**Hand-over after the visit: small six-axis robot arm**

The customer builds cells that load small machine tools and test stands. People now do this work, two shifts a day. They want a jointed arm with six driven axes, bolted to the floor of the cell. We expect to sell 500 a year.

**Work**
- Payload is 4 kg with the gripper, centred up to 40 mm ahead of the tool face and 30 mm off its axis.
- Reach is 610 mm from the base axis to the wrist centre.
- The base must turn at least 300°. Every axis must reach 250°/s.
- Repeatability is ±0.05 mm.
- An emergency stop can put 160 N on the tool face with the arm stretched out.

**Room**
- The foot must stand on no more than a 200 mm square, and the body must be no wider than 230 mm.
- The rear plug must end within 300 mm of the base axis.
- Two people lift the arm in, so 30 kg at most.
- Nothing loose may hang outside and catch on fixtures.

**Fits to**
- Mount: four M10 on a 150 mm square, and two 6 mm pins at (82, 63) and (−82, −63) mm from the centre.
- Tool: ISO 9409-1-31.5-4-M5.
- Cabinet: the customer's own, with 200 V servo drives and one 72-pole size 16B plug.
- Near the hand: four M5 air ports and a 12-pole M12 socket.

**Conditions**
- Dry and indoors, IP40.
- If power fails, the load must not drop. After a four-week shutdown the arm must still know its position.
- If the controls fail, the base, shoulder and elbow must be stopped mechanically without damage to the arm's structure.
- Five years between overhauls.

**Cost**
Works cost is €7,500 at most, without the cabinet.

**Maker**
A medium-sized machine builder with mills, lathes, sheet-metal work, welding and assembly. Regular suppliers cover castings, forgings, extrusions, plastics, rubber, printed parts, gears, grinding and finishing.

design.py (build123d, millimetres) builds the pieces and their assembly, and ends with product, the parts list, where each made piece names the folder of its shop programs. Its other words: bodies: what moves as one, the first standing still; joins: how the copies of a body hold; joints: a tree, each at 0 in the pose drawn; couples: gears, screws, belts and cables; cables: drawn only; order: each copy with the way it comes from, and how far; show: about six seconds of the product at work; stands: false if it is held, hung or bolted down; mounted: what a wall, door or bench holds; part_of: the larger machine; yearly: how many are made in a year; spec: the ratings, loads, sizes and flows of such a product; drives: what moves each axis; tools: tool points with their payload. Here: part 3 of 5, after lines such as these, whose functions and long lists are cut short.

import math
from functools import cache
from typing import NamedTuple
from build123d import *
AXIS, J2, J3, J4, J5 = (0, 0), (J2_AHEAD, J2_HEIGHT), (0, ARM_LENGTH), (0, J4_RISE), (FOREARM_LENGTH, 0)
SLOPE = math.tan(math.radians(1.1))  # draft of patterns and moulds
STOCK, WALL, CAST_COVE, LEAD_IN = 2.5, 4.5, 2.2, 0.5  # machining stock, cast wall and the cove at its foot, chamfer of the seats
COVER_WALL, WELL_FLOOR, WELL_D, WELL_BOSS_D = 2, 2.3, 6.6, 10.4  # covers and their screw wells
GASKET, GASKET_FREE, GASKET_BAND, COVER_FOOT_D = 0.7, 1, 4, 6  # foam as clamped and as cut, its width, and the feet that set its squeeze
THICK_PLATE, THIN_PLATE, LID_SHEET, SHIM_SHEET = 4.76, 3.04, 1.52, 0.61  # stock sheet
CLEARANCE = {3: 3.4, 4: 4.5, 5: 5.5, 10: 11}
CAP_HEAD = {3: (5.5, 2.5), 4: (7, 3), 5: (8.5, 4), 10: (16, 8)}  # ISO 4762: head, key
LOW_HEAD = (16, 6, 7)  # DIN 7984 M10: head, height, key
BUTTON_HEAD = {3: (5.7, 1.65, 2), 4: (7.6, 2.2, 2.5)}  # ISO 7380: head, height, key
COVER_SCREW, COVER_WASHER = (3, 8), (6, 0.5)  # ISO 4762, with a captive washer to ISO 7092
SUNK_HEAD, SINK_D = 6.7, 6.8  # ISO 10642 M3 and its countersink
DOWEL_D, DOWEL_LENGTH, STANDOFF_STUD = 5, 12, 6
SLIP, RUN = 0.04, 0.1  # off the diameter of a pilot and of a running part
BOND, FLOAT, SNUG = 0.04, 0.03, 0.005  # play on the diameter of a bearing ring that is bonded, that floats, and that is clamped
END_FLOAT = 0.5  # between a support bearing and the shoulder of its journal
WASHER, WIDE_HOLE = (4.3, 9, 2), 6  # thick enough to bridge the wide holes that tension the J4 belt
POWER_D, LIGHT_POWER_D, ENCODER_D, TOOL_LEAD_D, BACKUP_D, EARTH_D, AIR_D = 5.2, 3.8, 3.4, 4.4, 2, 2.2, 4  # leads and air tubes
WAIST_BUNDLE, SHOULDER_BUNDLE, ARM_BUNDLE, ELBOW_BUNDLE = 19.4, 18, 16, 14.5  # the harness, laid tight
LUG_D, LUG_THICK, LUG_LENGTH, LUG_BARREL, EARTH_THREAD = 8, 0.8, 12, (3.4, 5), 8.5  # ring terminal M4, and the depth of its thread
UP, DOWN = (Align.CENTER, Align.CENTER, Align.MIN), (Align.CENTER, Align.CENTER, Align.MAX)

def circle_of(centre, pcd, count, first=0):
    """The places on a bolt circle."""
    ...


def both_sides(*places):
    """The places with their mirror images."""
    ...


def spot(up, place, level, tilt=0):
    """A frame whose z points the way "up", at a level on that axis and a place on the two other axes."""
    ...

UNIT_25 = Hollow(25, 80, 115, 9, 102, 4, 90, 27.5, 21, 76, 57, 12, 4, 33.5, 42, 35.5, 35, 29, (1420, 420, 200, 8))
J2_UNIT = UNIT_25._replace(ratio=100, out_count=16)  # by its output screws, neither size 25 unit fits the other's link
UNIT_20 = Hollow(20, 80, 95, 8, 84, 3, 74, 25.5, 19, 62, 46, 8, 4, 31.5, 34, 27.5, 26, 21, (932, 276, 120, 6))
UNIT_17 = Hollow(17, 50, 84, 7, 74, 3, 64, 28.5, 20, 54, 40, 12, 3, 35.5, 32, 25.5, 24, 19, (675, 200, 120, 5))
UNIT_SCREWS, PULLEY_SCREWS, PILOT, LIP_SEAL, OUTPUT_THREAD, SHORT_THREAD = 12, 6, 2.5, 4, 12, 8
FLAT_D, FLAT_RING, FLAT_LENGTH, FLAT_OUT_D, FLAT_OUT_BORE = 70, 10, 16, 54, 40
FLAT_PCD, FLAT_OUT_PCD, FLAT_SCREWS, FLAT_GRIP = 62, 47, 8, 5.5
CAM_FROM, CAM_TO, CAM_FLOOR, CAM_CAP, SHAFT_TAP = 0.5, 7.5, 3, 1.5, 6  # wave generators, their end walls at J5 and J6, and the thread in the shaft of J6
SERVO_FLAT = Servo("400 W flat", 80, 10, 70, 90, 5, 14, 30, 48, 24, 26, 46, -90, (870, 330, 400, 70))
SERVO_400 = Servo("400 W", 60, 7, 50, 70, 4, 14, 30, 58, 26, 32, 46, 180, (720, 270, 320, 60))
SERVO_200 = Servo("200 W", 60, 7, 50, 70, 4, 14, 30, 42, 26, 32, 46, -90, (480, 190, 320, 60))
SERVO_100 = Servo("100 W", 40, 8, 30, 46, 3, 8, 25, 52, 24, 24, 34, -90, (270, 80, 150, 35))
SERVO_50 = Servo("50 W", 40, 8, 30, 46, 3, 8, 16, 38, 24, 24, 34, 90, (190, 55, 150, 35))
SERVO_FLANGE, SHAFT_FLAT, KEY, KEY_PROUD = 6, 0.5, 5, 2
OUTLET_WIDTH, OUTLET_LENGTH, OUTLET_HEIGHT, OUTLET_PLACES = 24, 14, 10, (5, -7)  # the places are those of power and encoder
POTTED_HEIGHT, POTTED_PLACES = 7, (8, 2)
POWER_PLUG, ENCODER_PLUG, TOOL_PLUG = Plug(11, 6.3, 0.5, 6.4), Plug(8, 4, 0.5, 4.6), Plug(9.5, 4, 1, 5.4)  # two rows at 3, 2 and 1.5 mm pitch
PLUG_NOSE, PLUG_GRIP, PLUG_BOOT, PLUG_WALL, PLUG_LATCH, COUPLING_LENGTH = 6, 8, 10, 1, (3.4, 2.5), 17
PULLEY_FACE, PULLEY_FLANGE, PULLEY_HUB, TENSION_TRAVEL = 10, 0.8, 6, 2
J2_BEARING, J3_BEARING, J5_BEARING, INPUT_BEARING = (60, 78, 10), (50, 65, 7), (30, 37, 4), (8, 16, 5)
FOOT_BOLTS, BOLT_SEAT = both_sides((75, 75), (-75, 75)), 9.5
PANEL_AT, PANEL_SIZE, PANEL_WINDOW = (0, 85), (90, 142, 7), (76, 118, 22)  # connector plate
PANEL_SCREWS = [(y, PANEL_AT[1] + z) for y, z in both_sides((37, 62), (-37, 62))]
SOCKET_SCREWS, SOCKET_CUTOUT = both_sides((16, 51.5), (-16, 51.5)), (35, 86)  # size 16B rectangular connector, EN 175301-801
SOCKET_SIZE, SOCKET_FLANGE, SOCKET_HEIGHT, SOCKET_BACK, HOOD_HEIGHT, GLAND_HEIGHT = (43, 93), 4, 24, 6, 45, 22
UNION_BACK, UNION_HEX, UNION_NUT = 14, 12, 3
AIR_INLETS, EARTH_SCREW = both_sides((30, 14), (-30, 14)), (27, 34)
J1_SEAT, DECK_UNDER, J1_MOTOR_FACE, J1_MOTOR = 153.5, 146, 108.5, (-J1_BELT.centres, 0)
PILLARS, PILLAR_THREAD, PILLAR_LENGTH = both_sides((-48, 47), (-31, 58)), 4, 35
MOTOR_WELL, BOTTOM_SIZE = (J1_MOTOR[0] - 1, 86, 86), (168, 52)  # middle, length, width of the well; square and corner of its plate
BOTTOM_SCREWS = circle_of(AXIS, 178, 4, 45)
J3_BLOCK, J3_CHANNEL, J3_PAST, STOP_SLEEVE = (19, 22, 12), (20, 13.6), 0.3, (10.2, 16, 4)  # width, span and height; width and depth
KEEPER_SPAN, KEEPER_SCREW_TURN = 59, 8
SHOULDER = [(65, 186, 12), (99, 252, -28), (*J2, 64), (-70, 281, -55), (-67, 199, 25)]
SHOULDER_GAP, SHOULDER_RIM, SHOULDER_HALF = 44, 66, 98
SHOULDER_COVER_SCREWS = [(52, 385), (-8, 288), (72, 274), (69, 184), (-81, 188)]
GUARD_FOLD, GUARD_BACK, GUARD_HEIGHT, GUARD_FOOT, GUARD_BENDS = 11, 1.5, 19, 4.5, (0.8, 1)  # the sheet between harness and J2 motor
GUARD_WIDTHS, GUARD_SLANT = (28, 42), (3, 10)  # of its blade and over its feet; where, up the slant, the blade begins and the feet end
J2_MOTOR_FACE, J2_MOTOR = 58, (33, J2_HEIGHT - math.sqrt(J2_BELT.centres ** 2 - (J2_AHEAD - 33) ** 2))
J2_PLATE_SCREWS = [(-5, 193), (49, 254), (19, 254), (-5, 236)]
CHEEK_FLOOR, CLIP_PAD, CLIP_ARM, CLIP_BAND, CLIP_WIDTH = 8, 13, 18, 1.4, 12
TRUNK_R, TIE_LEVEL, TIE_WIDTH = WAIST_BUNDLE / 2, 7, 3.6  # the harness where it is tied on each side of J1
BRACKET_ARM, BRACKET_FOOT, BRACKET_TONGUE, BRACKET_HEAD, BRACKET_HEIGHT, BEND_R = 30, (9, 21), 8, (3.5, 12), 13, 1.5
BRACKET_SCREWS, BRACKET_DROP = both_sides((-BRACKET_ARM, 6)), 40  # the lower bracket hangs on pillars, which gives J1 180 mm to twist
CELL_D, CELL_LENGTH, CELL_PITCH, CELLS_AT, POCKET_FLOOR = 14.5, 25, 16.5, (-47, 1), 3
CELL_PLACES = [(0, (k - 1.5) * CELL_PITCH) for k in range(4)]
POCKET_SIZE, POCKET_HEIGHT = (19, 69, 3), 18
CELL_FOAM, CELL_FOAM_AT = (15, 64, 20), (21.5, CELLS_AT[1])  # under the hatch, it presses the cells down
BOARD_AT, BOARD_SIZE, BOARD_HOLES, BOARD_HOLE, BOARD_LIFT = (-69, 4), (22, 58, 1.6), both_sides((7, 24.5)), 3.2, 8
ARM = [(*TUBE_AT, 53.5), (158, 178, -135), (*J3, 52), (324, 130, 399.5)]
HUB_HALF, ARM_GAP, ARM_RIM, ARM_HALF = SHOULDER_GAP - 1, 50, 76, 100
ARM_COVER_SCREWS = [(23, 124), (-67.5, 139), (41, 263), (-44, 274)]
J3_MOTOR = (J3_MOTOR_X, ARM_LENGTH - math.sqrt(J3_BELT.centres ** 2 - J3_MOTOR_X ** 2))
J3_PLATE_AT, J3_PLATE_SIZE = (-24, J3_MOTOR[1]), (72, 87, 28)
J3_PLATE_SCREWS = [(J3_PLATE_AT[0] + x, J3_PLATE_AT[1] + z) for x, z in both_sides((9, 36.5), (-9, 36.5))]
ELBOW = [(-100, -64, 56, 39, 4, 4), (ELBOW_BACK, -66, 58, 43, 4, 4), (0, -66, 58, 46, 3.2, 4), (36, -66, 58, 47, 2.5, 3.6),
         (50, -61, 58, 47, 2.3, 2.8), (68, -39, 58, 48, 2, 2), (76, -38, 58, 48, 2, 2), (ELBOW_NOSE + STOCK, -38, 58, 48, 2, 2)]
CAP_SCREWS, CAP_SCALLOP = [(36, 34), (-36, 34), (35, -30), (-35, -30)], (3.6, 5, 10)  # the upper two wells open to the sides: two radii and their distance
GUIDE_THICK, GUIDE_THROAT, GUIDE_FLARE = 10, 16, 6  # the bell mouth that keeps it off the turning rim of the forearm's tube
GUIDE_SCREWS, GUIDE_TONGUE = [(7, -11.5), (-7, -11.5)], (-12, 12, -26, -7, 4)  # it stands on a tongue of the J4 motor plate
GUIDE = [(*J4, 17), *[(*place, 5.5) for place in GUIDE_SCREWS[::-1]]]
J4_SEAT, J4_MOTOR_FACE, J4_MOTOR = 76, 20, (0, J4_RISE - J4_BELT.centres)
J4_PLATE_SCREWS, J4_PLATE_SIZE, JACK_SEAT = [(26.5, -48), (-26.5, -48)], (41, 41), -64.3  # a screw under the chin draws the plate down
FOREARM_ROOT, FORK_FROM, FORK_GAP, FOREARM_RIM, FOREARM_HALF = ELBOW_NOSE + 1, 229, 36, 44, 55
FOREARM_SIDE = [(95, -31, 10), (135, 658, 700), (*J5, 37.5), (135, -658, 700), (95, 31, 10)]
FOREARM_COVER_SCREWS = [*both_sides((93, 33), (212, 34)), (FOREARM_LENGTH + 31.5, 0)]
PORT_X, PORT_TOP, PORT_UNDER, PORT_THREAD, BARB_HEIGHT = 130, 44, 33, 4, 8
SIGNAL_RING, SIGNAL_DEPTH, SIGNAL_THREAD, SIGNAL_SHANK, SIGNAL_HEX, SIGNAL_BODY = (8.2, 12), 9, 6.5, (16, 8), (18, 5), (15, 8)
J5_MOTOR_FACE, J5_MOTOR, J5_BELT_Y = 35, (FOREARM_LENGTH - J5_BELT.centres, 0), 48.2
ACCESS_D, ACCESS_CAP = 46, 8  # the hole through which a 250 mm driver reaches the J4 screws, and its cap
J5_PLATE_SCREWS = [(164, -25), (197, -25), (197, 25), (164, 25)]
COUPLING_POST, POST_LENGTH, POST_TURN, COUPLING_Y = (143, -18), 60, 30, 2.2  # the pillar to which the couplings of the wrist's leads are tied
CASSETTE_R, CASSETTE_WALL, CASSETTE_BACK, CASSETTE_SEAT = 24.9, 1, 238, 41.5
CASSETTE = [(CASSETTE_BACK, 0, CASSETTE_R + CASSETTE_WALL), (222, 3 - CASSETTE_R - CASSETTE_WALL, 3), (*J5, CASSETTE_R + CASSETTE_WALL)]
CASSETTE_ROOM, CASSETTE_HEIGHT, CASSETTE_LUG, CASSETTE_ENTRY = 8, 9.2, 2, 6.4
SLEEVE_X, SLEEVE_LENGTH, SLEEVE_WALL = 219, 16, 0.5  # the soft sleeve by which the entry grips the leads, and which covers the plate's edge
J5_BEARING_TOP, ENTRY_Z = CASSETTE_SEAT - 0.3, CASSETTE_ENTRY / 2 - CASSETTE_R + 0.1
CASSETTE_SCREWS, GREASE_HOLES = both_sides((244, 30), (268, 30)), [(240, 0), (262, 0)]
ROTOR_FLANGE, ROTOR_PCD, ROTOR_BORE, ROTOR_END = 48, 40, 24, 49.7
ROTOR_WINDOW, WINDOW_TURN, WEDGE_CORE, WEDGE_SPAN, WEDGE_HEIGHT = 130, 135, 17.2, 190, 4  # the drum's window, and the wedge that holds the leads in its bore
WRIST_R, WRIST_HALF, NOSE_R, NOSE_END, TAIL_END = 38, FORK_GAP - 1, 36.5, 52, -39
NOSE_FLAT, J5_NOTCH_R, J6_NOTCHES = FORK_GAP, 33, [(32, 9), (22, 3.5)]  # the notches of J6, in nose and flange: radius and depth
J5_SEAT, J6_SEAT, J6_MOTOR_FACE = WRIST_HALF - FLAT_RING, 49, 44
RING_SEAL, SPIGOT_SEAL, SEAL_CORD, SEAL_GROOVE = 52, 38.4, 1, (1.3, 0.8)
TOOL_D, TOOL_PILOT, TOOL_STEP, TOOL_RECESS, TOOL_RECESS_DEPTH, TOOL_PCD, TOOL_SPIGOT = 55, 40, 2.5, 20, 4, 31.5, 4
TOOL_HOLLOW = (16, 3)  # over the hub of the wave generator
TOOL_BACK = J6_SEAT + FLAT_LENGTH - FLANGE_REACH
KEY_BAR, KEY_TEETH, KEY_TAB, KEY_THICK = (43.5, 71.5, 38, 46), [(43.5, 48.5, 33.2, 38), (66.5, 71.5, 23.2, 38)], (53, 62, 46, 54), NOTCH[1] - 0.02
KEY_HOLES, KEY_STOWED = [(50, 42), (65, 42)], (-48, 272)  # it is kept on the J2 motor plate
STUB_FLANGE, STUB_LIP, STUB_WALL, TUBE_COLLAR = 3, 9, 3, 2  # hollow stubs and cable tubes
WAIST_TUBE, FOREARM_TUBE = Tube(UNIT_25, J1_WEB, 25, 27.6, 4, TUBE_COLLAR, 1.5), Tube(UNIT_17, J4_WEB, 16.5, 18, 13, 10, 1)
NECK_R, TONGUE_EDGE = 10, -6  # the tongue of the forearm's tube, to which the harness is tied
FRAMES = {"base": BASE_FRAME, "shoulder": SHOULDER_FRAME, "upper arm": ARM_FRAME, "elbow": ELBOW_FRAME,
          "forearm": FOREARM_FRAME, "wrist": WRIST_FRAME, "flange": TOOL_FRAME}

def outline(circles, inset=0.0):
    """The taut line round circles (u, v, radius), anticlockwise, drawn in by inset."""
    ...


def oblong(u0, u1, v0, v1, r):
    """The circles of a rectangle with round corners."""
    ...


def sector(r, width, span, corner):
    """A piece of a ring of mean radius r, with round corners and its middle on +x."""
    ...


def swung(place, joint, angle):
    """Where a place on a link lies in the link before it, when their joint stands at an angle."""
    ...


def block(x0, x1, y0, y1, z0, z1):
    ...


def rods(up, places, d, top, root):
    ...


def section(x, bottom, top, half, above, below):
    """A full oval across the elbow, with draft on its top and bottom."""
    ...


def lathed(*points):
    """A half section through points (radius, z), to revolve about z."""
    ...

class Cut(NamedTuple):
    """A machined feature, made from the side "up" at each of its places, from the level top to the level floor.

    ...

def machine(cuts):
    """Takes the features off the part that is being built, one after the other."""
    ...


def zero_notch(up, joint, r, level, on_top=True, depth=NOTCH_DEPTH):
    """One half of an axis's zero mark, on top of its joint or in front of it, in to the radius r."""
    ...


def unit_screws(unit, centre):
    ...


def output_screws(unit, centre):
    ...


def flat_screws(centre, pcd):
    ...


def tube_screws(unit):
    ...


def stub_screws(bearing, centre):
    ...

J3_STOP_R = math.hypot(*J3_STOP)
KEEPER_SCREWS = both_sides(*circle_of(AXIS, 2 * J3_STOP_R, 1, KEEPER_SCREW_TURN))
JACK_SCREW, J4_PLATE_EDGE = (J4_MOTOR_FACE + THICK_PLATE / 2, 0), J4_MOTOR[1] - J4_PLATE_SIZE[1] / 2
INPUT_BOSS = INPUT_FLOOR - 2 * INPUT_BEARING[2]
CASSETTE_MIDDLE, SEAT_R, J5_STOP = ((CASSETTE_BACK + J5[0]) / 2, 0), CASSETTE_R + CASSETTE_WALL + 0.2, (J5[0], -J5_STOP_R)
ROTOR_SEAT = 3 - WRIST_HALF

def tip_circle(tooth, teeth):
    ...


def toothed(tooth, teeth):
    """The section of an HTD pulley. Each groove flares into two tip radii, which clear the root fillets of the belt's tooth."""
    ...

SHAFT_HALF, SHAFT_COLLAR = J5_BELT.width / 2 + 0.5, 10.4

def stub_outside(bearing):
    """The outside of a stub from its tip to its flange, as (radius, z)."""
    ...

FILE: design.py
def flared(d, z0, z1, flare=1):
    """A cable bore from z0 to z1 with both mouths eased, as (radius, z)."""
    step = math.copysign(flare, z1 - z0)
    return [(d / 2 + flare, z0), (d / 2, z0 + step), (d / 2, z1 - step), (d / 2 + flare, z1)]


def stub_cuts(bearing):
    return [Cut("drill", "flange screws", "+Z", stub_screws(bearing, AXIS), CLEARANCE[4], STUB_FLANGE, 0)]


def hollow_stub(bearing):
    """The hollow journal that a support cheek carries, round the cables."""
    outside = stub_outside(bearing)
    with BuildPart() as stub:
        revolve(lathed(*outside, *flared(bearing[0] - 2 * STUB_WALL, STUB_FLANGE, outside[0][1])), Axis.Z)
        machine(stub_cuts(bearing))
    return stub.part


def make_shoulder_stub():
    return hollow_stub(J2_BEARING)


def make_elbow_stub():
    return hollow_stub(J3_BEARING)


def tube_outside(tube):
    """The outside of a cable tube from its tip to its collar, as (radius, z)."""
    unit, web = tube.unit, tube.web
    seat, tip = (unit.bore - RUN) / 2, -(web + unit.out_z + unit.in_z + PULLEY_FACE / 2 + tube.past)
    shank, rim = tube.shank / 2, unit.bore / 2 + 7
    return [(shank - 0.2, tip), (shank, tip + 0.2), (shank, -web - 1), (seat, 1.5 - web), (seat, 0), (rim, 0), (rim, TUBE_COLLAR)]


def tube_inside(tube):
    """Its bore from top to tip, with both mouths eased."""
    tip = tube_outside(tube)[0][1]
    return flared(tube.bore, tube.top, tip, tube.flare)[:2] + flared(tube.bore, tube.top, tip, 0.3)[2:]


def tube_neck(tube):
    return [(NECK_R, TUBE_COLLAR), (NECK_R, tube.top)] * (tube.top > TUBE_COLLAR)


def tube_blank(tube):
    """A cable tube as it is turned."""
    return turned(*tube_outside(tube), *tube_neck(tube), *tube_inside(tube))


def tube_cuts(tube):
    tongue = Cut("pocket", "all of the neck but a tongue", "+Z", [(TONGUE_EDGE + 10, 0)], (20, 28, 3.2), tube.top, TUBE_COLLAR)
    return [Cut("drill", "collar screws", "+Z", tube_screws(tube.unit), CLEARANCE[3], TUBE_COLLAR, 0), *[tongue] * (tube.top > TUBE_COLLAR)]


def cable_tube(tube):
    """It keeps the cables off a reducer's fast input shaft, its pulley and their screws."""
    with BuildPart() as guard:
        add(tube_blank(tube))
        machine(tube_cuts(tube))
    return guard.part


def make_waist_tube():
    return cable_tube(WAIST_TUBE)


def make_forearm_tube():
    return cable_tube(FOREARM_TUBE)


GUIDE_BORE = Cut("bore", "throat", "+Z", [J4], GUIDE_THROAT, GUIDE_THICK, 0)
GUIDE_CUTS = [Cut("drill", "screws, with play to centre the throat", "+Z", GUIDE_SCREWS, WIDE_HOLE, GUIDE_THICK, 0)]


def make_bell_mouth():
    """It stands still with the elbow, just behind the tip of the forearm's tube, and its throat is narrower than that tube's bore."""
    with BuildPart() as guide:
        extrude(Face(outline(GUIDE)), amount=GUIDE_THICK, dir=(0, 0, 1))
        machine([GUIDE_BORE])
        fillet(guide.faces().sort_by(Axis.Z)[-1].inner_wires()[0].edges(), GUIDE_FLARE)
        machine(GUIDE_CUTS)
    return guide.part


ROTOR_RIM, ROTOR_SHOULDER, ROTOR_JOURNAL, ROTOR_TOP = (ROTOR_SEAT + y for y in (WRIST_HALF, J5_BEARING_TOP - J5_BEARING[2] - END_FLOAT, CASSETTE_SEAT, ROTOR_END))
ROTOR_R, DRUM_R, DRUM_FOOT = (J5_BEARING[0] - FLOAT) / 2, J5_BEARING[0] / 2 - 0.3, ROTOR_JOURNAL + LEAD_IN
DRUM_SILL = ROTOR_JOURNAL + SHIM_SHEET + 0.6  # the window's sill lifts the leads over the edge of the cassette's plate
ROTOR_OUTSIDE = [(DRUM_R, DRUM_FOOT), (ROTOR_R, ROTOR_JOURNAL), (ROTOR_R, ROTOR_SHOULDER), (ROTOR_R + 1.2, ROTOR_SHOULDER), (ROTOR_R + 1.2, ROTOR_RIM),
                 ((ROTOR_FLANGE - SLIP) / 2, ROTOR_RIM), ((ROTOR_FLANGE - SLIP) / 2, 0)]
ROTOR_MOUTH = flared(ROTOR_BORE, 0, ROTOR_TOP)[:2]

ROTOR_CUTS = [
    Cut("drill", "flange screws", "+Z", circle_of(AXIS, ROTOR_PCD, 4), CLEARANCE[3], ROTOR_RIM, 0),
    Cut("sink", "flange screws", "+Z", circle_of(AXIS, ROTOR_PCD, 4), SINK_D, ROTOR_RIM, ROTOR_RIM - 2),
]


def drum_plan():
    """What the window leaves of the drum's wall, with a round nose on each side."""
    return Rot(0, 0, 180) * sector((DRUM_R + ROTOR_BORE / 2) / 2, DRUM_R - ROTOR_BORE / 2 + RUN, 360 - ROTOR_WINDOW, 1.3)


def make_cassette_rotor():
    """The wrist's hollow journal, which is also the drum of the cable cassette."""
    with BuildPart() as rotor:
        revolve(lathed((DRUM_R, ROTOR_TOP), *ROTOR_OUTSIDE, *ROTOR_MOUTH, (ROTOR_BORE / 2, ROTOR_TOP)), Axis.Z)
        with BuildSketch(Plane.XY.offset(DRUM_SILL)):
            Circle(ROTOR_FLANGE / 2)
            add(drum_plan(), mode=Mode.SUBTRACT)
        extrude(amount=ROTOR_TOP - DRUM_SILL, mode=Mode.SUBTRACT)
        machine(ROTOR_CUTS)
    return rotor.part


TOOL_TIP, TOOL_GROOVE = TOOL_BACK - TOOL_SPIGOT, TOOL_BACK - 1.2
TOOL_FRONT = [((TOOL_PILOT - SLIP / 2) / 2 - LEAD_IN, 0), ((TOOL_PILOT - SLIP / 2) / 2, -LEAD_IN), ((TOOL_PILOT - SLIP / 2) / 2, -TOOL_STEP),
              (TOOL_D / 2 - 0.3, -TOOL_STEP), (TOOL_D / 2, -TOOL_STEP - 0.3)]
TOOL_REAR = [((FLAT_OUT_BORE - SLIP) / 2 - LEAD_IN, TOOL_TIP), ((FLAT_OUT_BORE - SLIP) / 2, TOOL_TIP + LEAD_IN), ((FLAT_OUT_BORE - SLIP) / 2, TOOL_BACK),
             (TOOL_D / 2, TOOL_BACK)]
TOOL_CUTS = [
    Cut("tap", "tool screws", "+Z", circle_of(AXIS, TOOL_PCD, 4, 45), 5, 0, -6.5),
    Cut("drill", "tool pin", "+Z", [(0, TOOL_PCD / 2)], DOWEL_D - 0.2, 0, -7),
    Cut("ream", "tool pin", "+Z", [(0, TOOL_PCD / 2)], DOWEL_D, 0, -6),
    Cut("drill", "output screws", "+Z", flat_screws(AXIS, FLAT_OUT_PCD), CLEARANCE[3], -TOOL_STEP, TOOL_BACK),
    Cut("spot", "output screws", "+Z", flat_screws(AXIS, FLAT_OUT_PCD), 6, -TOOL_STEP, -TOOL_STEP - 3),
    zero_notch("+Z", AXIS, J6_NOTCHES[1][0], -TOOL_STEP, depth=J6_NOTCHES[1][1]),  # in line with the tool pin
]


def make_tool_flange():
    """The tool face to ISO 9409-1-31.5-4-M5, with a sealed spigot in the output of J6."""
    with BuildPart() as flange:
        revolve(lathed((0, 0), *TOOL_FRONT, *TOOL_REAR[::-1], (0, TOOL_TIP)), Axis.Z)
        machine([Cut("seat", "tool spigot", "+Z", [AXIS], TOOL_RECESS, 0, -TOOL_RECESS_DEPTH),
                 Cut("spot", "hub of the wave generator", "-Z", [AXIS], TOOL_HOLLOW[0], TOOL_TIP, TOOL_TIP + TOOL_HOLLOW[1]),
                 Cut("ring", "O-ring", "+Z", [AXIS], (SPIGOT_SEAL, TOOL_D), TOOL_GROOVE, TOOL_GROOVE - SEAL_GROOVE[0]), *TOOL_CUTS])
    return flange.part


POCKET_CUTS = [
    Cut("bore", "cells", "+Z", CELL_PLACES, CELL_D + 0.4, POCKET_HEIGHT, POCKET_FLOOR),
    Cut("drill", "screws", "+Z", CELL_PLACES[::3], CLEARANCE[3], POCKET_FLOOR, 0),
    Cut("sink", "screws", "+Z", CELL_PLACES[::3], SINK_D, POCKET_FLOOR, POCKET_FLOOR - 2),
]


def make_battery_pocket():
    with BuildPart() as pocket:
        with BuildSketch():
            RectangleRounded(*POCKET_SIZE)
        extrude(amount=POCKET_HEIGHT)
        machine(POCKET_CUTS)
    return pocket.part


def make_battery_board():
    """The bare board that joins the four encoder cells through diodes and a fuse."""
    with BuildPart() as board:
        Box(*BOARD_SIZE, align=UP)
        with Locations(*BOARD_HOLES):
            Hole(BOARD_HOLE / 2)
    return board.part


CASSETTE_FLOOR = CASSETTE_SEAT + SHIM_SHEET
CASSETTE_STEP = FOREARM_RIM - CASSETTE_FLOOR
CASSETTE_FOOT = [*CASSETTE[:2], *[(*CASSETTE_SCREWS[k], 3.5) for k in (1, 3)], CASSETTE[2], *[(*CASSETTE_SCREWS[k], 3.5) for k in (2, 0)]]
CASSETTE_CUTS = [
    Cut("pocket", "room for the loop", "-Z", [CASSETTE_MIDDLE], (J5[0] - CASSETTE_BACK + 2 * CASSETTE_R, 2 * CASSETTE_R, CASSETTE_R - 0.1), 0, CASSETTE_ROOM),
    Cut("pocket", "entry", "-Z", [(CASSETTE_BACK - 9, ENTRY_Z)], (36, CASSETTE_ENTRY, 2.4), 0, CASSETTE_ROOM),
    Cut("drill", "screws", "+Z", CASSETTE_SCREWS, CLEARANCE[3], CASSETTE_STEP + CASSETTE_LUG, CASSETTE_STEP),
    Cut("drill", "grease holes", "+Z", GREASE_HOLES, CLEARANCE[3], CASSETTE_HEIGHT, CASSETTE_ROOM),
]


def make_cassette_cover():
    """The flat case of the wrist's leads. They run round its wall and through a loop of R 20 onto the drum; J5 rolls that loop 19 mm each way."""
    with BuildPart() as cover:
        extrude(Face(outline(CASSETTE)), amount=CASSETTE_HEIGHT, dir=(0, 0, 1))
        extrude(Pos(0, 0, CASSETTE_STEP) * Face(outline(CASSETTE_FOOT)), amount=CASSETTE_LUG, dir=(0, 0, 1))
        machine(CASSETTE_CUTS)
    return cover.part


# ======================================================================== Pieces cut from sheet
def make_cassette_plate():
    """The floor of the cassette. Its hole hugs the drum, so that a lead on the drum lies outside its edge."""
    with BuildPart() as plate:
        extrude(Face(outline(CASSETTE)), amount=SHIM_SHEET, dir=(0, 0, 1))
        with Locations(J5):
            Hole(J5_BEARING[0] / 2 + 0.3)
    return plate.part


KEY_CUTS = [Cut("drill", "screws", "+Z", KEY_HOLES, CLEARANCE[3], KEY_THICK, 0)]


def make_zero_key():
    with BuildPart() as key:
        with BuildSketch():
            for x0, x1, r0, r1 in (KEY_BAR, *KEY_TEETH, KEY_TAB):
                with Locations((x0, r0)):
                    Rectangle(x1 - x0, r1 - r0, align=Align.MIN)
        extrude(amount=KEY_THICK)
        machine(KEY_CUTS)
    return key.part


def make_block_keeper():
    """It shuts the tails of both J3 blocks in their channels."""
    with BuildPart() as keeper:
        extrude(sector(J3_STOP_R, J3_CHANNEL[0], KEEPER_SPAN, 5.6), amount=LID_SHEET)
        with Locations(*KEEPER_SCREWS):
            Hole(CLEARANCE[3] / 2)
    return keeper.part


def make_harness_guard():
    """A smooth blade that leads the twisting harness past the J2 motor. Its two feet are folded back under the screws of the waist tube."""
    t, mitre, blade, (tight, easy) = SHIM_SHEET, math.tan(math.pi / 8), GUARD_WIDTHS[0] / 2, GUARD_BENDS
    knee = t + GUARD_FOLD - GUARD_BACK
    bends = {(GUARD_BACK, knee): easy + t, (GUARD_FOLD, t): tight, (GUARD_FOLD + t / mitre, 0): tight + t, (GUARD_BACK + t, knee + t * mitre): easy}
    corners, slant = list(bends), Location((GUARD_FOLD, 0, t), (0, -135, 0))
    with BuildPart() as guard:
        with BuildSketch(Plane.XZ) as side:
            Polygon(*corners[:2], (-GUARD_FOOT, t), (-GUARD_FOOT, 0), *corners[2:], (GUARD_BACK + t, GUARD_HEIGHT), (GUARD_BACK, GUARD_HEIGHT), align=None)
            for corner, radius in bends.items():
                fillet(side.vertices().sort_by_distance(corner)[0], radius)
        extrude(amount=GUARD_WIDTHS[1] / 2, both=True)
        add([block(-GUARD_FOOT, GUARD_FOLD, -blade, blade, 0, 2 * t), slant * block(-5, GUARD_SLANT[0], -blade, blade, -5, 5)], mode=Mode.SUBTRACT)
        add([slant * block(GUARD_SLANT[1], 50, y, y + blade, -30, 1) for y in (blade, -2 * blade)], mode=Mode.SUBTRACT)
        with Locations(*tube_screws(UNIT_25)):
            Hole(CLEARANCE[3] / 2)
    return guard.part


def motor_screws(servo, centre):
    return circle_of(centre, servo.pcd, 4, 45)


def motor_plate(outlines, thick, servo, centre, slots, along, tapped=(), slot_screw=None):
    """A plate on the face of a motor. It slides in its slots to tension the belt; they take screws like the motor's, unless another size is given."""
    with BuildPart() as plate:
        with BuildSketch():
            add([Face(outline(circles)) for circles in outlines])
            for place in slots:
                with Locations(place):
                    SlotCenterToCenter(TENSION_TRAVEL, CLEARANCE[slot_screw or servo.screw], rotation=along, mode=Mode.SUBTRACT)
        extrude(amount=thick)
        with Locations(centre):
            Hole(servo.pilot / 2 + 0.1)
        with Locations(*motor_screws(servo, centre)):
            Hole(servo.screw / 2)
        machine(tapped)
    return plate.part


J1_PLATE_TAPS = [Cut("thread", "cable bracket screws", "+Z", BRACKET_SCREWS, 3, THICK_PLATE, 0)]


def make_j1_motor_plate():
    half, corner = SERVO_FLAT.side / 2, SERVO_FLAT.corner
    side = [(*PILLARS[2], 7), (*PILLARS[0], 7), (PILLARS[0][0] - 12, half + 4, -4), (J1_MOTOR[0] - half + corner, half - corner, corner)]
    return motor_plate([side + [(x, -y, r) for x, y, r in side[::-1]]], THICK_PLATE, SERVO_FLAT, J1_MOTOR, PILLARS, 0, J1_PLATE_TAPS, PILLAR_THREAD)


J2_PLATE_TAPS = [Cut("thread", "zero key screws", "+Z", [swung(place, KEY_STOWED, 90) for place in KEY_HOLES], 3, THICK_PLATE, 0)]


def make_j2_motor_plate():
    return motor_plate([oblong(-12, 63.5, 184.5, 261.5, 6)], THICK_PLATE, SERVO_400, J2_MOTOR, J2_PLATE_SCREWS, 90, J2_PLATE_TAPS)


def make_j3_motor_plate():
    (x, z), (width, height, corner) = J3_PLATE_AT, J3_PLATE_SIZE
    return motor_plate([oblong(x - width / 2, x + width / 2, z - height / 2, z + height / 2, corner + 1)], THICK_PLATE, SERVO_200, J3_MOTOR, J3_PLATE_SCREWS, 90)


J4_PLATE_TAPS = [Cut("thread", "ears and tongue", "+Z", J4_PLATE_SCREWS + GUIDE_SCREWS, 4, THICK_PLATE, 0),
                 Cut("thread", "tension screw", "-Y", [(0, THICK_PLATE / 2)], 3, J4_PLATE_EDGE, J4_PLATE_EDGE + 6)]


def make_j4_motor_plate():
    outlines = [oblong(-J4_PLATE_SIZE[0] / 2, J4_PLATE_SIZE[0] / 2, J4_PLATE_EDGE, J4_PLATE_EDGE + J4_PLATE_SIZE[1], 7), [(*place, 5.5) for place in J4_PLATE_SCREWS]]
    return motor_plate([*outlines, oblong(*GUIDE_TONGUE)], THICK_PLATE, SERVO_100, J4_MOTOR, [], 0, J4_PLATE_TAPS)


def make_j5_motor_plate():
    return motor_plate([oblong(J5_MOTOR[0] - 24, J5_MOTOR[0] + 24, -30.5, 30.5, 5)], THIN_PLATE, SERVO_50, J5_MOTOR, J5_PLATE_SCREWS, 0)


def make_cable_bracket():
    """A bent tongue beside the harness, which runs along z. Its head keeps the tie on."""
    back = -TRUNK_R - LID_SHEET
    with BuildPart() as bracket:
        with BuildSketch(Plane.XZ) as side:
            Polygon((-BRACKET_ARM, 0), (-TRUNK_R, 0), (-TRUNK_R, BRACKET_HEIGHT), (back, BRACKET_HEIGHT), (back, LID_SHEET), (-BRACKET_ARM, LID_SHEET), align=None)
            fillet(side.vertices().sort_by_distance((back, LID_SHEET))[0], BEND_R)
            fillet(side.vertices().sort_by_distance((-TRUNK_R, 0))[0], BEND_R + LID_SHEET)
        extrude(amount=BRACKET_TONGUE / 2, both=True)
        with Locations((-BRACKET_ARM, 0)):
            Box(*BRACKET_FOOT, LID_SHEET, align=UP)
        with Locations((back + LID_SHEET / 2, 0, BRACKET_HEIGHT)):
            Box(LID_SHEET, BRACKET_HEAD[1], BRACKET_HEAD[0], align=DOWN)
        with Locations(*BRACKET_SCREWS):
            Hole(CLEARANCE[3] / 2)
    return bracket.part


def make_bottom_plate():
    with BuildPart() as plate:
        with BuildSketch():
            RectangleRounded(BOTTOM_SIZE[0], BOTTOM_SIZE[0], BOTTOM_SIZE[1])
            with Locations((MOTOR_WELL[0], 0)):
                RectangleRounded(MOTOR_WELL[1] + 8, MOTOR_WELL[2] + 8, 12)
        extrude(amount=LID_SHEET)
        with Locations(*BOTTOM_SCREWS):
            Hole(CLEARANCE[3] / 2)
    return plate.part


PANEL_TAPS = [Cut("thread", "socket and earth screws", "+Z", SOCKET_SCREWS + [EARTH_SCREW], 4, THICK_PLATE, 0),
              Cut("thread", "air unions", "+Z", AIR_INLETS, 10, THICK_PLATE, 0, fine=True)]


def make_connector_plate():
    with BuildPart() as plate:
        with BuildSketch():
            RectangleRounded(*PANEL_SIZE)
            RectangleRounded(*SOCKET_CUTOUT, 3, mode=Mode.SUBTRACT)
        extrude(amount=THICK_PLATE)
        with Locations(*[(y, z - PANEL_AT[1]) for y, z in PANEL_SCREWS]):
            Hole(CLEARANCE[4] / 2)
        machine(PANEL_TAPS)
    return plate.part


def gasket(edge, opening, screws):
    """A foam band under the rim of a cover, with an eye round each of its feet."""
    with BuildPart() as window:
        extrude(Face(opening), amount=GASKET_FREE, dir=(0, 0, 1))
        add(rods("+Z", screws, WELL_BOSS_D, GASKET_FREE, 0), mode=Mode.SUBTRACT)
    with BuildPart() as band:
        extrude(Face(edge), amount=GASKET_FREE, dir=(0, 0, 1))
        add(window.solids().sort_by(SortBy.VOLUME)[-1], mode=Mode.SUBTRACT)
        with Locations(*screws):
            Hole(COVER_FOOT_D / 2 + 0.2)
    return band.part


def make_shoulder_gasket():
    inset = SLOPE * (SHOULDER_RIM + GASKET) + 0.1
    return gasket(outline(SHOULDER, inset), outline(SHOULDER, inset + GASKET_BAND), SHOULDER_COVER_SCREWS)


def make_arm_gasket():
    inset = SLOPE * (ARM_RIM + GASKET) + 0.1
    return gasket(outline(ARM, inset), outline(ARM, inset + GASKET_BAND), ARM_COVER_SCREWS)


def make_forearm_gasket():
    return gasket(outline(FOREARM_SIDE, 0.1), outline(FOREARM_SIDE, GASKET_BAND), FOREARM_COVER_SCREWS)


def make_elbow_gasket():
    _, bottom, top, half, above, below = ELBOW[1]
    edge, opening = (Plane.YZ.to_local_coords(section(0, bottom + inset, top - inset, half - inset, above, below)) for inset in (0.2, GASKET_BAND))
    return gasket(edge, opening, CAP_SCREWS)


# ======================================================================== Bought pieces
def turned(*points):
    with BuildPart() as part:
        revolve(lathed(*points), Axis.Z)
    return part.part


def hexagon(across, z0, z1, mode=Mode.ADD):
    """A hexagon from z0 to z1, on or off the part that is being built."""
    corners = [(x, y, z0) for x, y in circle_of(AXIS, across / math.cos(math.pi / 6), 6)]
    extrude(Face(Wire.make_polygon(corners)), amount=z1 - z0, dir=(0, 0, 1), mode=mode)


@cache
def make_cap_screw(d, length):
    head, key = CAP_HEAD[d]
    with BuildPart() as screw:
        Cylinder(head / 2, d, align=UP)
        chamfer(screw.edges().sort_by(Axis.Z)[-1], d / 10)
        Cylinder(d / 2, length, align=DOWN)
        hexagon(key, d / 2, d, Mode.SUBTRACT)
    return screw.part


@cache
def make_cover_screw():
    """The screw and its captive washer, as one solid."""
    (d, length), (washer, thick) = COVER_SCREW, COVER_WASHER
    plain = make_cap_screw(d, length)
    with BuildPart() as screw:
        Cylinder(washer / 2, thick, align=UP)
        add(Pos(0, 0, thick) * plain)
    return screw.part


@cache
def make_button_screw(d, length):
    head, height, key = BUTTON_HEAD[d]
    with BuildPart() as screw:
        Cylinder(head / 2, height, align=UP)
        fillet(screw.edges().sort_by(Axis.Z)[-1], height - 0.25)
        Cylinder(d / 2, length, align=DOWN)
        hexagon(key, height / 3, height, Mode.SUBTRACT)
    return screw.part


@cache
def make_countersunk_screw(d, length):
    with BuildPart() as screw:
        Cone(d / 2, SUNK_HEAD / 2, (SUNK_HEAD - d) / 2, align=DOWN)
        Cylinder(d / 2, length, align=DOWN)
        hexagon(2, -1.3, 0, Mode.SUBTRACT)
    return screw.part


@cache
def make_set_screw(d, length):
    with BuildPart() as screw:
        Cylinder(d / 2, length, align=DOWN)
        hexagon(d / 2, -2, 0, Mode.SUBTRACT)
    return screw.part


@cache
def make_washer(bore, outside, thick):
    return turned((bore / 2, 0), (outside / 2, 0), (outside / 2, thick), (bore / 2, thick))


@cache
def make_dowel(d, length):
    with BuildPart() as dowel:
        Cylinder(d / 2, length, align=UP)
        chamfer(dowel.edges().filter_by(GeomType.CIRCLE), LEAD_IN)
    return dowel.part


@cache
def make_standoff(d, length):
    with BuildPart() as standoff:
        hexagon(CAP_HEAD[d][0], 0, length)
        Cylinder(d / 2, STANDOFF_STUD, align=DOWN)
        with Locations((0, 0, length)):
            Hole(d / 2, min(10, length - 2))
    return standoff.part


@cache
def make_o_ring(bore):
    with BuildPart() as ring:
        Torus((bore + SEAL_CORD) / 2, SEAL_CORD / 2)
    return ring.part


def race(bearing):
    """The radius at which a bearing's inner ring ends."""
    return bearing[0] / 2 + 0.1625 * (bearing[1] - bearing[0])


def raceway(r, width):
    """The groove in which the balls hold the inner ring."""
    return [(r, 0.3 * width), (r - 0.06 * width, 0.4 * width), (r - 0.06 * width, 0.6 * width), (r, 0.7 * width)]


@cache
def make_inner_ring(bearing):
    return turned((bearing[0] / 2, 0), (race(bearing), 0), *raceway(race(bearing), bearing[2]), (race(bearing), bearing[2]), (bearing[0] / 2, bearing[2]))


@cache
def make_outer_ring(bearing):
    """The outer ring with the balls and the sunken seals, as one solid."""
    outer, width, lip = bearing[1] / 2, bearing[2], race(bearing) + RUN / 2
    ring = outer - (race(bearing) - bearing[0] / 2)
    return turned((lip, 0.3), (ring, 0.3), (ring, 0), (outer, 0), (outer, width), (ring, width), (ring, width - 0.3), (lip, width - 0.3),
                  *raceway(lip, width)[::-1])


@cache
def make_reducer_housing(unit):
    """Circular spline, outer ring of the crossed roller bearing and input cover."""
    body, flange, seal, spline = (unit.body - SLIP) / 2, unit.flange / 2, unit.in_d / 2 + LIP_SEAL, unit.out_d / 2 - 5
    top, bearing = unit.out_z - PILOT - 0.5, (unit.out_d + RUN) / 2
    with BuildPart() as housing:
        revolve(lathed((seal, -unit.depth), (body - 1, -unit.depth), (body, 1 - unit.depth), (body, 0), (flange, 0), (flange, unit.thick), (body, unit.thick),
                       (body, top), (bearing, top), (bearing, 0), (spline, 0), (spline, 6 - unit.depth), (seal, 6 - unit.depth)), Axis.Z)
        with Locations(*unit_screws(unit, AXIS)):
            Hole(CLEARANCE[unit.screw] / 2)
    return housing.part


@cache
def make_reducer_output(unit):
    """Inner ring of the crossed roller bearing, with the flexspline."""
    bore, rim, cup = (unit.shaft + RUN) / 2, (unit.out_d - SLIP) / 2, unit.out_d / 2 - 5 - RUN
    with BuildPart() as output:
        revolve(lathed((bore, unit.out_z), (rim - LEAD_IN, unit.out_z), (rim, unit.out_z - LEAD_IN), (rim, RUN), (cup, RUN), (cup, 8 - unit.depth),
                       (cup - 1, 8 - unit.depth), (cup - 1, 5), (bore, 5)), Axis.Z)
        with Locations(*[(x, y, unit.out_z) for x, y in output_screws(unit, AXIS)]):
            Hole(unit.out_screw / 2, OUTPUT_THREAD)
    return output.part


@cache
def make_reducer_input(unit):
    """Hollow shaft with the wave generator."""
    bore, end, cam = unit.bore / 2, (unit.in_d - SLIP) / 2, unit.out_d / 2 - 6 - 2 * RUN
    with BuildPart() as shaft:
        revolve(lathed((bore, -unit.in_z), (end, -unit.in_z), (end, 8 - unit.depth), (cam, 8 - unit.depth), (cam, 17 - unit.depth),
                       (unit.shaft / 2, 17 - unit.depth), (unit.shaft / 2, unit.out_z + 1), (bore, unit.out_z + 1)), Axis.Z)
        with Locations(*[(x, y, -unit.in_z) for x, y in circle_of(AXIS, unit.in_pcd, PULLEY_SCREWS)]):
            Hole(1.5, SHORT_THREAD)
    return shaft.part


@cache
def make_lip_seal(unit):
    lip, case, z = (unit.in_d - SLIP) / 2, unit.in_d / 2 + LIP_SEAL, -unit.depth
    return turned((lip + 0.6, z), (case, z), (case, z + 5), (case - 1, z + 5), (case - 1, z + 1.2), (lip + 1.6, z + 1.2), (lip + 1.2, z + 4.5), (lip, z + 4.5), (lip, z + 3.5))


@cache
def make_flat_ring():
    """Circular spline and bearing ring of the flat unit, with the groove of its O-ring."""
    spline, bearing, rim, groove = FLAT_OUT_BORE / 2 + 1, (FLAT_OUT_D + RUN) / 2, (FLAT_D - SLIP) / 2, RING_SEAL - 0.3
    with BuildPart() as ring:
        revolve(lathed((spline, 0), (rim - LEAD_IN, 0), (rim, LEAD_IN), (rim, FLAT_RING - LEAD_IN), (rim - LEAD_IN, FLAT_RING), (bearing, FLAT_RING),
                       (bearing, 4), (spline, 4)), Axis.Z)
        machine([Cut("ring", "O-ring", "-Z", [AXIS], (groove, groove + 2 * SEAL_GROOVE[0]), 0, SEAL_GROOVE[1])])
        with Locations(*[(x, y, FLAT_RING) for x, y in flat_screws(AXIS, FLAT_PCD)]):
            CounterBoreHole(CLEARANCE[3] / 2, 2.9, FLAT_RING - FLAT_GRIP)
    return ring.part


@cache
def make_flat_output():
    bore, cup, rim = FLAT_OUT_BORE / 2, FLAT_OUT_BORE / 2 + 1 - RUN, FLAT_OUT_D / 2
    with BuildPart() as output:
        revolve(lathed((bore, 0.5), (cup, 0.5), (cup, 4 + RUN), (rim, 4 + RUN), (rim, FLAT_LENGTH - LEAD_IN), (rim - LEAD_IN, FLAT_LENGTH),
                       (bore + LEAD_IN, FLAT_LENGTH), (bore, FLAT_LENGTH - LEAD_IN)), Axis.Z)
        with Locations(*[(x, y, FLAT_LENGTH) for x, y in flat_screws(AXIS, FLAT_OUT_PCD)]):
            Hole(1.5, SHORT_THREAD)
    return output.part


def d_shaft(d, z0, z1):
    """A shaft with its flat toward +x."""
    return rods("+Z", [AXIS], d, z1, z0)[0] - block(d / 2 - SHAFT_FLAT, d, -d, d, z0, z1)


def wave_generator(hub, top, socket, hole):
    """The cam with its hub. The shaft's end stands in a socket with a flat, and a screw on the axis holds it there."""
    with BuildPart() as cam:
        add(rods("+Z", [AXIS], FLAT_OUT_BORE - RUN, CAM_TO, CAM_FROM) + rods("+Z", [AXIS], hub, top, CAM_TO))
        add(d_shaft(SERVO_50.shaft + FLOAT, *socket), mode=Mode.SUBTRACT)
        Hole(hole / 2)
    return cam.part


def make_j5_wave_generator():
    return wave_generator(SHAFT_COLLAR, INPUT_BOSS - J5_SEAT, (CAM_FROM + CAM_FLOOR, FLAT_RING), 3)


J6_SHAFT_END = J6_MOTOR_FACE + SERVO_50.reach - J6_SEAT


def make_j6_wave_generator():
    return wave_generator(TOOL_HOLLOW[0] - 2, J6_SHAFT_END + CAM_CAP, (0, J6_SHAFT_END), CLEARANCE[3])


def fluted(servo, z):
    """The section of a motor's body, cut back at its corners for the flange screws."""
    room = CAP_HEAD[servo.screw][0] / 2 + 0.5
    corner = servo.pcd / math.sqrt(2) - 2 * room + 20
    with BuildSketch(Plane.XY.offset(z)) as face:
        Rectangle(servo.side, servo.side)
        with GridLocations(corner, corner, 2, 2):
            RectangleRounded(20, 20, room, mode=Mode.SUBTRACT)
    return face.sketch


@cache
def make_stator(servo):
    body = fluted(servo, -SERVO_FLANGE)
    with BuildPart() as stator:
        with BuildSketch():
            RectangleRounded(servo.side, servo.side, servo.corner)
        extrude(amount=-SERVO_FLANGE)
        extrude(body, amount=SERVO_FLANGE - servo.stator)
        Cylinder((servo.pilot - SLIP) / 2, PILOT, align=UP)
        Hole((servo.shaft + RUN) / 2)
        add(rods("+Z", [AXIS], servo.side / 2 + 1, -10, -servo.stator), mode=Mode.SUBTRACT)
        with Locations(*motor_screws(servo, AXIS)):
            Hole(CLEARANCE[servo.screw] / 2)
    return stator.part


def keyed(servo):
    return servo.shaft > 10


@cache
def make_rotor(servo):
    """Magnets and shaft, with a parallel key or a flat toward +x."""
    with BuildPart() as rotor:
        add(rods("+Z", [AXIS], servo.shaft, servo.reach, 1 - servo.stator - servo.brake))
        add(rods("+Z", [AXIS], servo.side / 2, -10 - RUN, RUN - servo.stator))
        if keyed(servo):
            add(block(0, servo.shaft / 2 + KEY_PROUD, -KEY / 2, KEY / 2, 5, servo.reach - 2))
        else:
            add(block(servo.shaft / 2 - SHAFT_FLAT, servo.shaft, -servo.shaft, servo.shaft, PILOT, servo.reach), mode=Mode.SUBTRACT)
        if servo.wired:
            with Locations((0, 0, servo.reach)):
                Hole(1.5, SHAFT_TAP)
    return rotor.part


@cache
def make_brake(servo):
    body = fluted(servo, -servo.stator)
    with BuildPart() as brake:
        extrude(body, amount=-servo.brake)
        Hole((servo.shaft + RUN) / 2, 100)
    return brake.part


def outlet_of(servo):
    """The frame of an outlet's face: y points away from the motor's axis, and the leads come from +z."""
    middle = Pos(servo.cap / 2 + OUTLET_HEIGHT / 2, 0, -servo.stator - servo.brake - OUTLET_WIDTH / 2)
    return middle * Rot(servo.outlet, 0, 0) * Pos(0, 0, OUTLET_LENGTH / 2) * Rot(0, 0, -90)


def sockets(servo):
    """The frames of a motor's power socket and encoder socket."""
    return [outlet_of(servo) * Pos(x, 0, 0) for x in OUTLET_PLACES]


@cache
def plug_nose(plug):
    """One corner is cut as its key, and a barb latches it."""
    side, key = plug.width / 2, (plug.length + plug.width - 4 * plug.corner) / math.sqrt(8) + plug.corner - 0.8
    with BuildPart() as nose:
        with BuildSketch():
            RectangleRounded(plug.length, plug.width, plug.corner)
        extrude(amount=-PLUG_NOSE)
        add(Rot(0, 0, 135) * block(key, 20, -10, 10, -PLUG_NOSE, 0), mode=Mode.SUBTRACT)
        extrude(Rot(0, 0, 90) * lathed((side - 0.3, -3.2), (side + 0.4, -1.6), (side - 0.3, -1.6)), amount=1, both=True)
    return nose.part


def plug_body(plug, length):
    """The grip of a plug or a coupling, and the boot in which the cores fan out and the jacket is held, on the part that is being built."""
    sizes = plug.length + 2 * PLUG_WALL, plug.width + 2 * PLUG_WALL, plug.corner + PLUG_WALL
    with BuildSketch(Plane.XY.offset(length)) as grip:
        RectangleRounded(*sizes)
    with BuildSketch(Plane.XY.offset(length + math.copysign(PLUG_BOOT, length))) as mouth:
        RectangleRounded(plug.mouth, plug.mouth, 0.4 * plug.mouth)
    extrude(grip.sketch, amount=-length)
    loft([grip.sketch, mouth.sketch])


@cache
def make_encoder(servo):
    front, foot = -servo.stator - servo.brake, -OUTLET_HEIGHT / 2
    top = foot + (POTTED_HEIGHT if servo.wired else OUTLET_HEIGHT)
    with BuildPart() as encoder:
        add(rods("+Z", [AXIS], servo.cap, front, front - servo.encoder))
        fillet(encoder.edges().sort_by(Axis.Z)[0], 2)
        add(outlet_of(servo) * block(-OUTLET_WIDTH / 2, OUTLET_WIDTH / 2, foot - 6, top, -OUTLET_LENGTH, 0))
        if not servo.wired:
            add([place * plug_nose(plug) for place, plug in zip(sockets(servo), (POWER_PLUG, ENCODER_PLUG))], mode=Mode.SUBTRACT)
    return encoder.part


@cache
def make_plug(plug):
    with BuildPart() as body:
        plug_body(plug, PLUG_GRIP)
        with Locations((0, plug.width / 2 + PLUG_WALL, 0)):
            Box(*PLUG_LATCH, PLUG_GRIP, align=(Align.CENTER, Align.MIN, Align.MIN))
        add(plug_nose(plug))
    return body.part


def make_coupling(plug):
    """The in-line socket at the rear end of a wrist lead."""
    with BuildPart() as body:
        plug_body(plug, -COUPLING_LENGTH)
        add(plug_nose(plug), mode=Mode.SUBTRACT)
    return body.part


def hub_of(servo, belt):
    """The radius of a motor pulley's hub, the radius at which its set screw bears, and that screw's level."""
    bears = servo.shaft / 2 + (KEY_PROUD if keyed(servo) else -SHAFT_FLAT)
    return servo.shaft + 1, bears, -(belt.width + 1 + PULLEY_HUB) / 2 - PULLEY_FLANGE


@cache
def make_motor_pulley(servo, belt):
    tip, half = tip_circle(belt.tooth, belt.driver) / 2, (belt.width + 1) / 2
    hub, bears, level = hub_of(servo, belt)
    profile = toothed(belt.tooth, belt.driver)
    with BuildPart() as pulley:
        extrude(profile, amount=half, both=True)
        with Locations((0, 0, half), (0, 0, -half - PULLEY_FLANGE)):
            Cylinder(tip + belt.tooth.pitch / 2, PULLEY_FLANGE, align=UP)
        with Locations((0, 0, level)):
            Cylinder(hub, PULLEY_HUB)
        if keyed(servo):
            Hole(servo.shaft / 2)
            add(block(0, bears + 0.3, -KEY / 2, KEY / 2, -20, 20), mode=Mode.SUBTRACT)
        else:
            add(d_shaft(servo.shaft, -20, 20), mode=Mode.SUBTRACT)
        add(rods("+X", [(0, level)], 3, hub, 0), mode=Mode.SUBTRACT)
    return pulley.part

def along_belt(belt, s, inward):
    """The point at the length s along a belt's pitch line, clockwise from where it leaves the driver, moved inward."""
    (r1, r2), top = belt.radii, math.pi / 2 - belt.slant
    run, wrap = belt.centres * math.cos(belt.slant), 2 * top * r2
    if s < run:
        centre, r, turn, on = 0, r1, top, s
    elif s < 2 * run + wrap:
        centre, r, turn, on = belt.centres, r2, top - min(s - run, wrap) / r2, max(s - run - wrap, 0)
    else:
        centre, r, turn, on = 0, r1, -top - (s - 2 * run - wrap) / r1, 0
    return centre + (r - inward) * math.cos(turn) + on * math.sin(turn), (r - inward) * math.sin(turn) - on * math.cos(turn)


@cache
def belt_tooth(tooth):
    """A tooth with its two root fillets. It stands on x = 0 and is rooted in the belt's back."""
    with BuildSketch() as shape:
        Rectangle(tooth.land, 0.9 * tooth.pitch, align=(Align.MAX, Align.CENTER))
        with Locations((tooth.height - tooth.tooth_r, 0)):
            Circle(tooth.tooth_r)
        split(bisect_by=Plane.YZ.offset(-tooth.land))
        fillet(shape.vertices().filter_by(lambda corner: abs(corner.X) < 0.001 and abs(corner.Y) < tooth.tooth_r), tooth.root_r)
    return shape.face()


@cache
def make_belt(belt):
    tooth, wheels = belt.tooth, [(0, 0, belt.radii[0]), (belt.centres, 0, belt.radii[1])]
    lines = [[Vector(along_belt(belt, (k + 0.5) * tooth.pitch, inward)) for inward in (0, tooth.land)] for k in range(round(belt.length / tooth.pitch))]
    teeth = [Plane(land, x_dir=land - cord, z_dir=(0, 0, 1)) for cord, land in lines]
    with BuildPart() as band:
        with BuildSketch():
            add(Face(outline(wheels, -tooth.back)))
            add(Face(outline(wheels, tooth.land)), mode=Mode.SUBTRACT)
            add([place * belt_tooth(tooth) for place in teeth])
        extrude(amount=belt.width / 2, both=True)
    return band.part


@cache
def make_cable_clip(bore):
    """A steel loop clamp with its soft coat, closed on the harness."""
    with BuildPart() as clip:
        with BuildSketch(Plane.XZ):
            with Locations((-CLIP_ARM, 0)):
                Rectangle(CLIP_ARM + 6, 2 * CLIP_BAND, align=Align.MIN)
            with Locations((-CLIP_ARM, bore / 2 + CLIP_BAND)):
                Circle(bore / 2 + CLIP_BAND)
                Circle(bore / 2, mode=Mode.SUBTRACT)
        extrude(amount=CLIP_WIDTH / 2, both=True)
        Hole(CLEARANCE[5] / 2)
    return clip.part


def cable_tie(loop):
    """A tie drawn tight round circles. Its head lies on the first."""
    with BuildPart() as tie:
        with BuildSketch():
            add(Face(outline(loop, -1)))
            with Locations((loop[0][0] + loop[0][2] + 2.5, 0)):
                Rectangle(4, 5)
            add(Face(outline(loop)), mode=Mode.SUBTRACT)
        extrude(amount=TIE_WIDTH / 2, both=True)
    return tie.part


@cache
def make_cable_tie():
    return cable_tie([(*AXIS, TRUNK_R), *[(*corner, 0.02) for corner in both_sides((-TRUNK_R - LID_SHEET, BRACKET_TONGUE / 2))]])


def make_short_cable_tie():
    half = math.sqrt(NECK_R ** 2 - TONGUE_EDGE ** 2)
    return cable_tie([(*AXIS, ELBOW_BUNDLE / 2), (TONGUE_EDGE, half, 0.02), (*AXIS, NECK_R), (TONGUE_EDGE, -half, 0.02)])


POST_ACROSS = CAP_HEAD[4][0]
POST_R, POST_OFFSET = POST_ACROSS / math.sqrt(3), (POST_ACROSS + ARM_BUNDLE) / 2


@cache
def make_elbow_tie():
    return cable_tie([(*AXIS, ARM_BUNDLE / 2), (-POST_OFFSET, 0, POST_R)])


COUPLING_X = [side * (POST_ACROSS + plug.width + 2 * PLUG_WALL) / 2 for side, plug in ((-1, POWER_PLUG), (1, ENCODER_PLUG))]


def make_coupling_tie():
    power, encoder = (oblong(x - plug.width / 2 - PLUG_WALL, x + plug.width / 2 + PLUG_WALL, -plug.length / 2 - PLUG_WALL, plug.length / 2 + PLUG_WALL, plug.corner + PLUG_WALL)
                      for x, plug in zip(COUPLING_X, (POWER_PLUG, ENCODER_PLUG)))
    return cable_tie([*encoder[1:3], (0, COUPLING_Y, POST_R), *power[2:], *power[:2]])


def make_socket():
    """Bulkhead housing size 16B with its contact insert."""
    width, length = SOCKET_SIZE
    with BuildPart() as socket:
        with BuildSketch():
            RectangleRounded(width, length + 20, 4)
        extrude(amount=SOCKET_FLANGE)
        with BuildSketch():
            RectangleRounded(width, length, 4)
        extrude(amount=SOCKET_HEIGHT)
        with BuildSketch(Plane.XY.offset(-SOCKET_BACK)):
            RectangleRounded(SOCKET_CUTOUT[0] - 1, SOCKET_CUTOUT[1] - 2, 3)
        extrude(amount=SOCKET_BACK + SOCKET_HEIGHT + 12)
        add([block(side * (width + 2) / 2 - 1, side * (width + 2) / 2 + 1, -5, 5, 10, SOCKET_HEIGHT + 14) for side in (1, -1)])
        with Locations(*SOCKET_SCREWS):
            Hole(CLEARANCE[4] / 2)
    return socket.part


def make_hood():
    """The plug of the cable to the cabinet, with its gland."""
    with BuildPart() as hood:
        with BuildSketch():
            RectangleRounded(*SOCKET_SIZE, 4)
        extrude(amount=HOOD_HEIGHT)
        fillet(hood.edges().group_by(Axis.Z)[-1], 3)
        with BuildSketch():
            RectangleRounded(SOCKET_CUTOUT[0] - 1, SOCKET_CUTOUT[1] - 2, 3)
        extrude(amount=HOOD_HEIGHT - 4, mode=Mode.SUBTRACT)
        hexagon(30, HOOD_HEIGHT, HOOD_HEIGHT + GLAND_HEIGHT - 6)
        with Locations((0, 0, HOOD_HEIGHT + GLAND_HEIGHT)):
            Cone(14.5, 11, 6, align=DOWN)
    return hood.part


@cache
def make_air_union():
    """A push-in union for 4 mm tube at both ends, which screws into the connector plate."""
    with BuildPart() as union:
        hexagon(UNION_HEX, 0, 5)
        Cylinder(4.5, 12, align=UP)
        Cylinder(5, UNION_BACK, align=DOWN)
        Hole(1.25)
    return union.part


@cache
def make_union_nut():
    with BuildPart() as nut:
        hexagon(UNION_HEX, 0, UNION_NUT)
        Hole(5)
    return nut.part


@cache
def make_air_barb():
    with BuildPart() as barb:
        hexagon(7, 0, 3)
        Cone(1.8, 1.4, BARB_HEIGHT, align=UP)
        Cylinder(2.5, PORT_THREAD, align=DOWN)
        Hole(0.9)
    return barb.part


@cache
def make_port_plug():
    with BuildPart() as plug:
        Cylinder(4, 3, align=UP)
        chamfer(plug.edges().sort_by(Axis.Z)[-1], LEAD_IN)
        Cylinder(2.5, PORT_THREAD, align=DOWN)
        hexagon(2.5, 0.5, 3, Mode.SUBTRACT)
    return plug.part


SIGNAL_BACK = spot("-Z", AXIS, -SIGNAL_SHANK[1])


def make_signal_socket():
    """M12 socket, A-coded, to IEC 61076-2-101, with a header for the tool lead in its back."""
    (across, nut), (body, height), (shank, length) = SIGNAL_HEX, SIGNAL_BODY, SIGNAL_SHANK
    with BuildPart() as socket:
        hexagon(across, 0, nut)
        Cylinder(body / 2, height, align=UP)
        Cylinder(shank / 2, length, align=DOWN)
        machine([Cut("ring", "for the plug's sleeve", "+Z", [AXIS], SIGNAL_RING, height, height - SIGNAL_DEPTH)])
        add(SIGNAL_BACK * plug_nose(TOOL_PLUG), mode=Mode.SUBTRACT)
    return socket.part


@cache
def make_earth_lug():
    d, length = LUG_BARREL
    with BuildPart() as lug:
        Cylinder(LUG_D / 2, LUG_THICK, align=UP)
        add([block(0, LUG_LENGTH, -d / 2, d / 2, 0, LUG_THICK), *rods("+X", [(0, (d + LUG_THICK) / 2)], d, LUG_LENGTH, LUG_LENGTH - length)])
        Hole(2.15)
    return lug.part


def make_lead_sleeve():
    """A silicone tube, as it lies round the stacked leads of the wrist."""
    width, height = CASSETTE_ENTRY, LIGHT_POWER_D + ENCODER_D + 2 * SLEEVE_WALL
    with BuildPart() as sleeve:
        with BuildSketch(Plane.YZ):
            with Locations((0, height / 2)):
                RectangleRounded(width, height, 2)
                RectangleRounded(width - 2 * SLEEVE_WALL, height - 2 * SLEEVE_WALL, 2 - SLEEVE_WALL, mode=Mode.SUBTRACT)
        extrude(amount=SLEEVE_LENGTH / 2, both=True)
    return sleeve.part


def make_cell_foam():
    with BuildPart() as foam:
        Box(*CELL_FOAM, align=DOWN)
    return foam.part


def make_foot_bolt():
    """A low-head M10 x 30 screw."""
    head, height, key = LOW_HEAD
    with BuildPart() as bolt:
        Cylinder(head / 2, height, align=UP)
        fillet(bolt.edges().sort_by(Axis.Z)[-1], 1.5)
        Cylinder(5, BOLT_SEAT, align=DOWN)
        hexagon(key, 1.5, height, Mode.SUBTRACT)
    return bolt.part


def make_access_cap():
    """A cup with a flange, and a bead that snaps behind the wall."""
    r, bead = (ACCESS_D - 3 * RUN) / 2, -WALL - 0.3
    return turned((0, -ACCESS_CAP), (r - 0.4, -ACCESS_CAP), (r + 0.65, bead), (r, bead), (r, 0), (r + 2, 0), (r + 2, 1), (r - 1, 1),
                  (r - 1, 1 - ACCESS_CAP), (0, 1 - ACCESS_CAP))


@cache
def make_cell():
    with BuildPart() as cell:
        Cylinder(CELL_D / 2, CELL_LENGTH, align=UP)
        fillet(cell.edges().filter_by(GeomType.CIRCLE), 0.8)
    return cell.part


# ======================================================================== Where every copy goes, in the order of assembly
PLACES, PLACE_OF, BODIES, JOINS, JOINTS, COUPLES, DRIVES, MOTORS, PLUGS, LUGS = {}, {}, {link: [] for link in FRAMES}, [], [], [], [], {}, {}, {}
LINKS, HOME, OVER = list(FRAMES), Location(), Rot(180, 0, 0)
REDUCERS = {"J1": ("Reducer 25", UNIT_25), "J2": ("J2 reducer 25", J2_UNIT), "J3": ("Reducer 20", UNIT_20), "J4": ("Reducer 17", UNIT_17)}


def point_of(frame, *point):
    return [round(v, 4) for v in (frame * Pos(*point)).position]


def way_of(frame, *way):
    return [round(v, 6) for v in ((frame * Pos(*way)).position - frame.position).normalized()]


def fit(piece, link, *places, body=None):
    """Books copies of a piece at places in a link's frame, and gives their names."""
    names = []
    for place in places or [HOME]:
        PLACES.setdefault(piece, []).append(FRAMES[link] * place)
        names.append(f"{piece}-{len(PLACES[piece])}")
        PLACE_OF[names[-1]] = PLACES[piece][-1]
    BODIES.setdefault(body or link, []).extend(names)
    return names


def put(names, travel, *way, link=None):
    """A step of the order: the copies come along their own z, or along a way in a link's frame."""
    frame = FRAMES[link] if link else PLACE_OF[names[0]]
    return {"put": names, "from": way_of(frame, *(way or (0, 0, travel))), "travel": abs(travel)}


def by_path(names, link, *moves):
    """A step of the order with several straight moves in a link's frame, from the place outward."""
    turn = Location((0, 0, 0), FRAMES[link].orientation)
    return {"put": names, "path": [point_of(turn, *move) for move in moves]}


def built_aside(name, steps, travel, *way, link, **more):
    return [{"group": name, "steps": [{"put": steps[0]["put"]}, *steps[1:]]}, {**put(["@" + name], travel, *way, link=link), **more}]


def joined(names, to, how):
    JOINS.extend([name, to, how] for name in names)
    return names
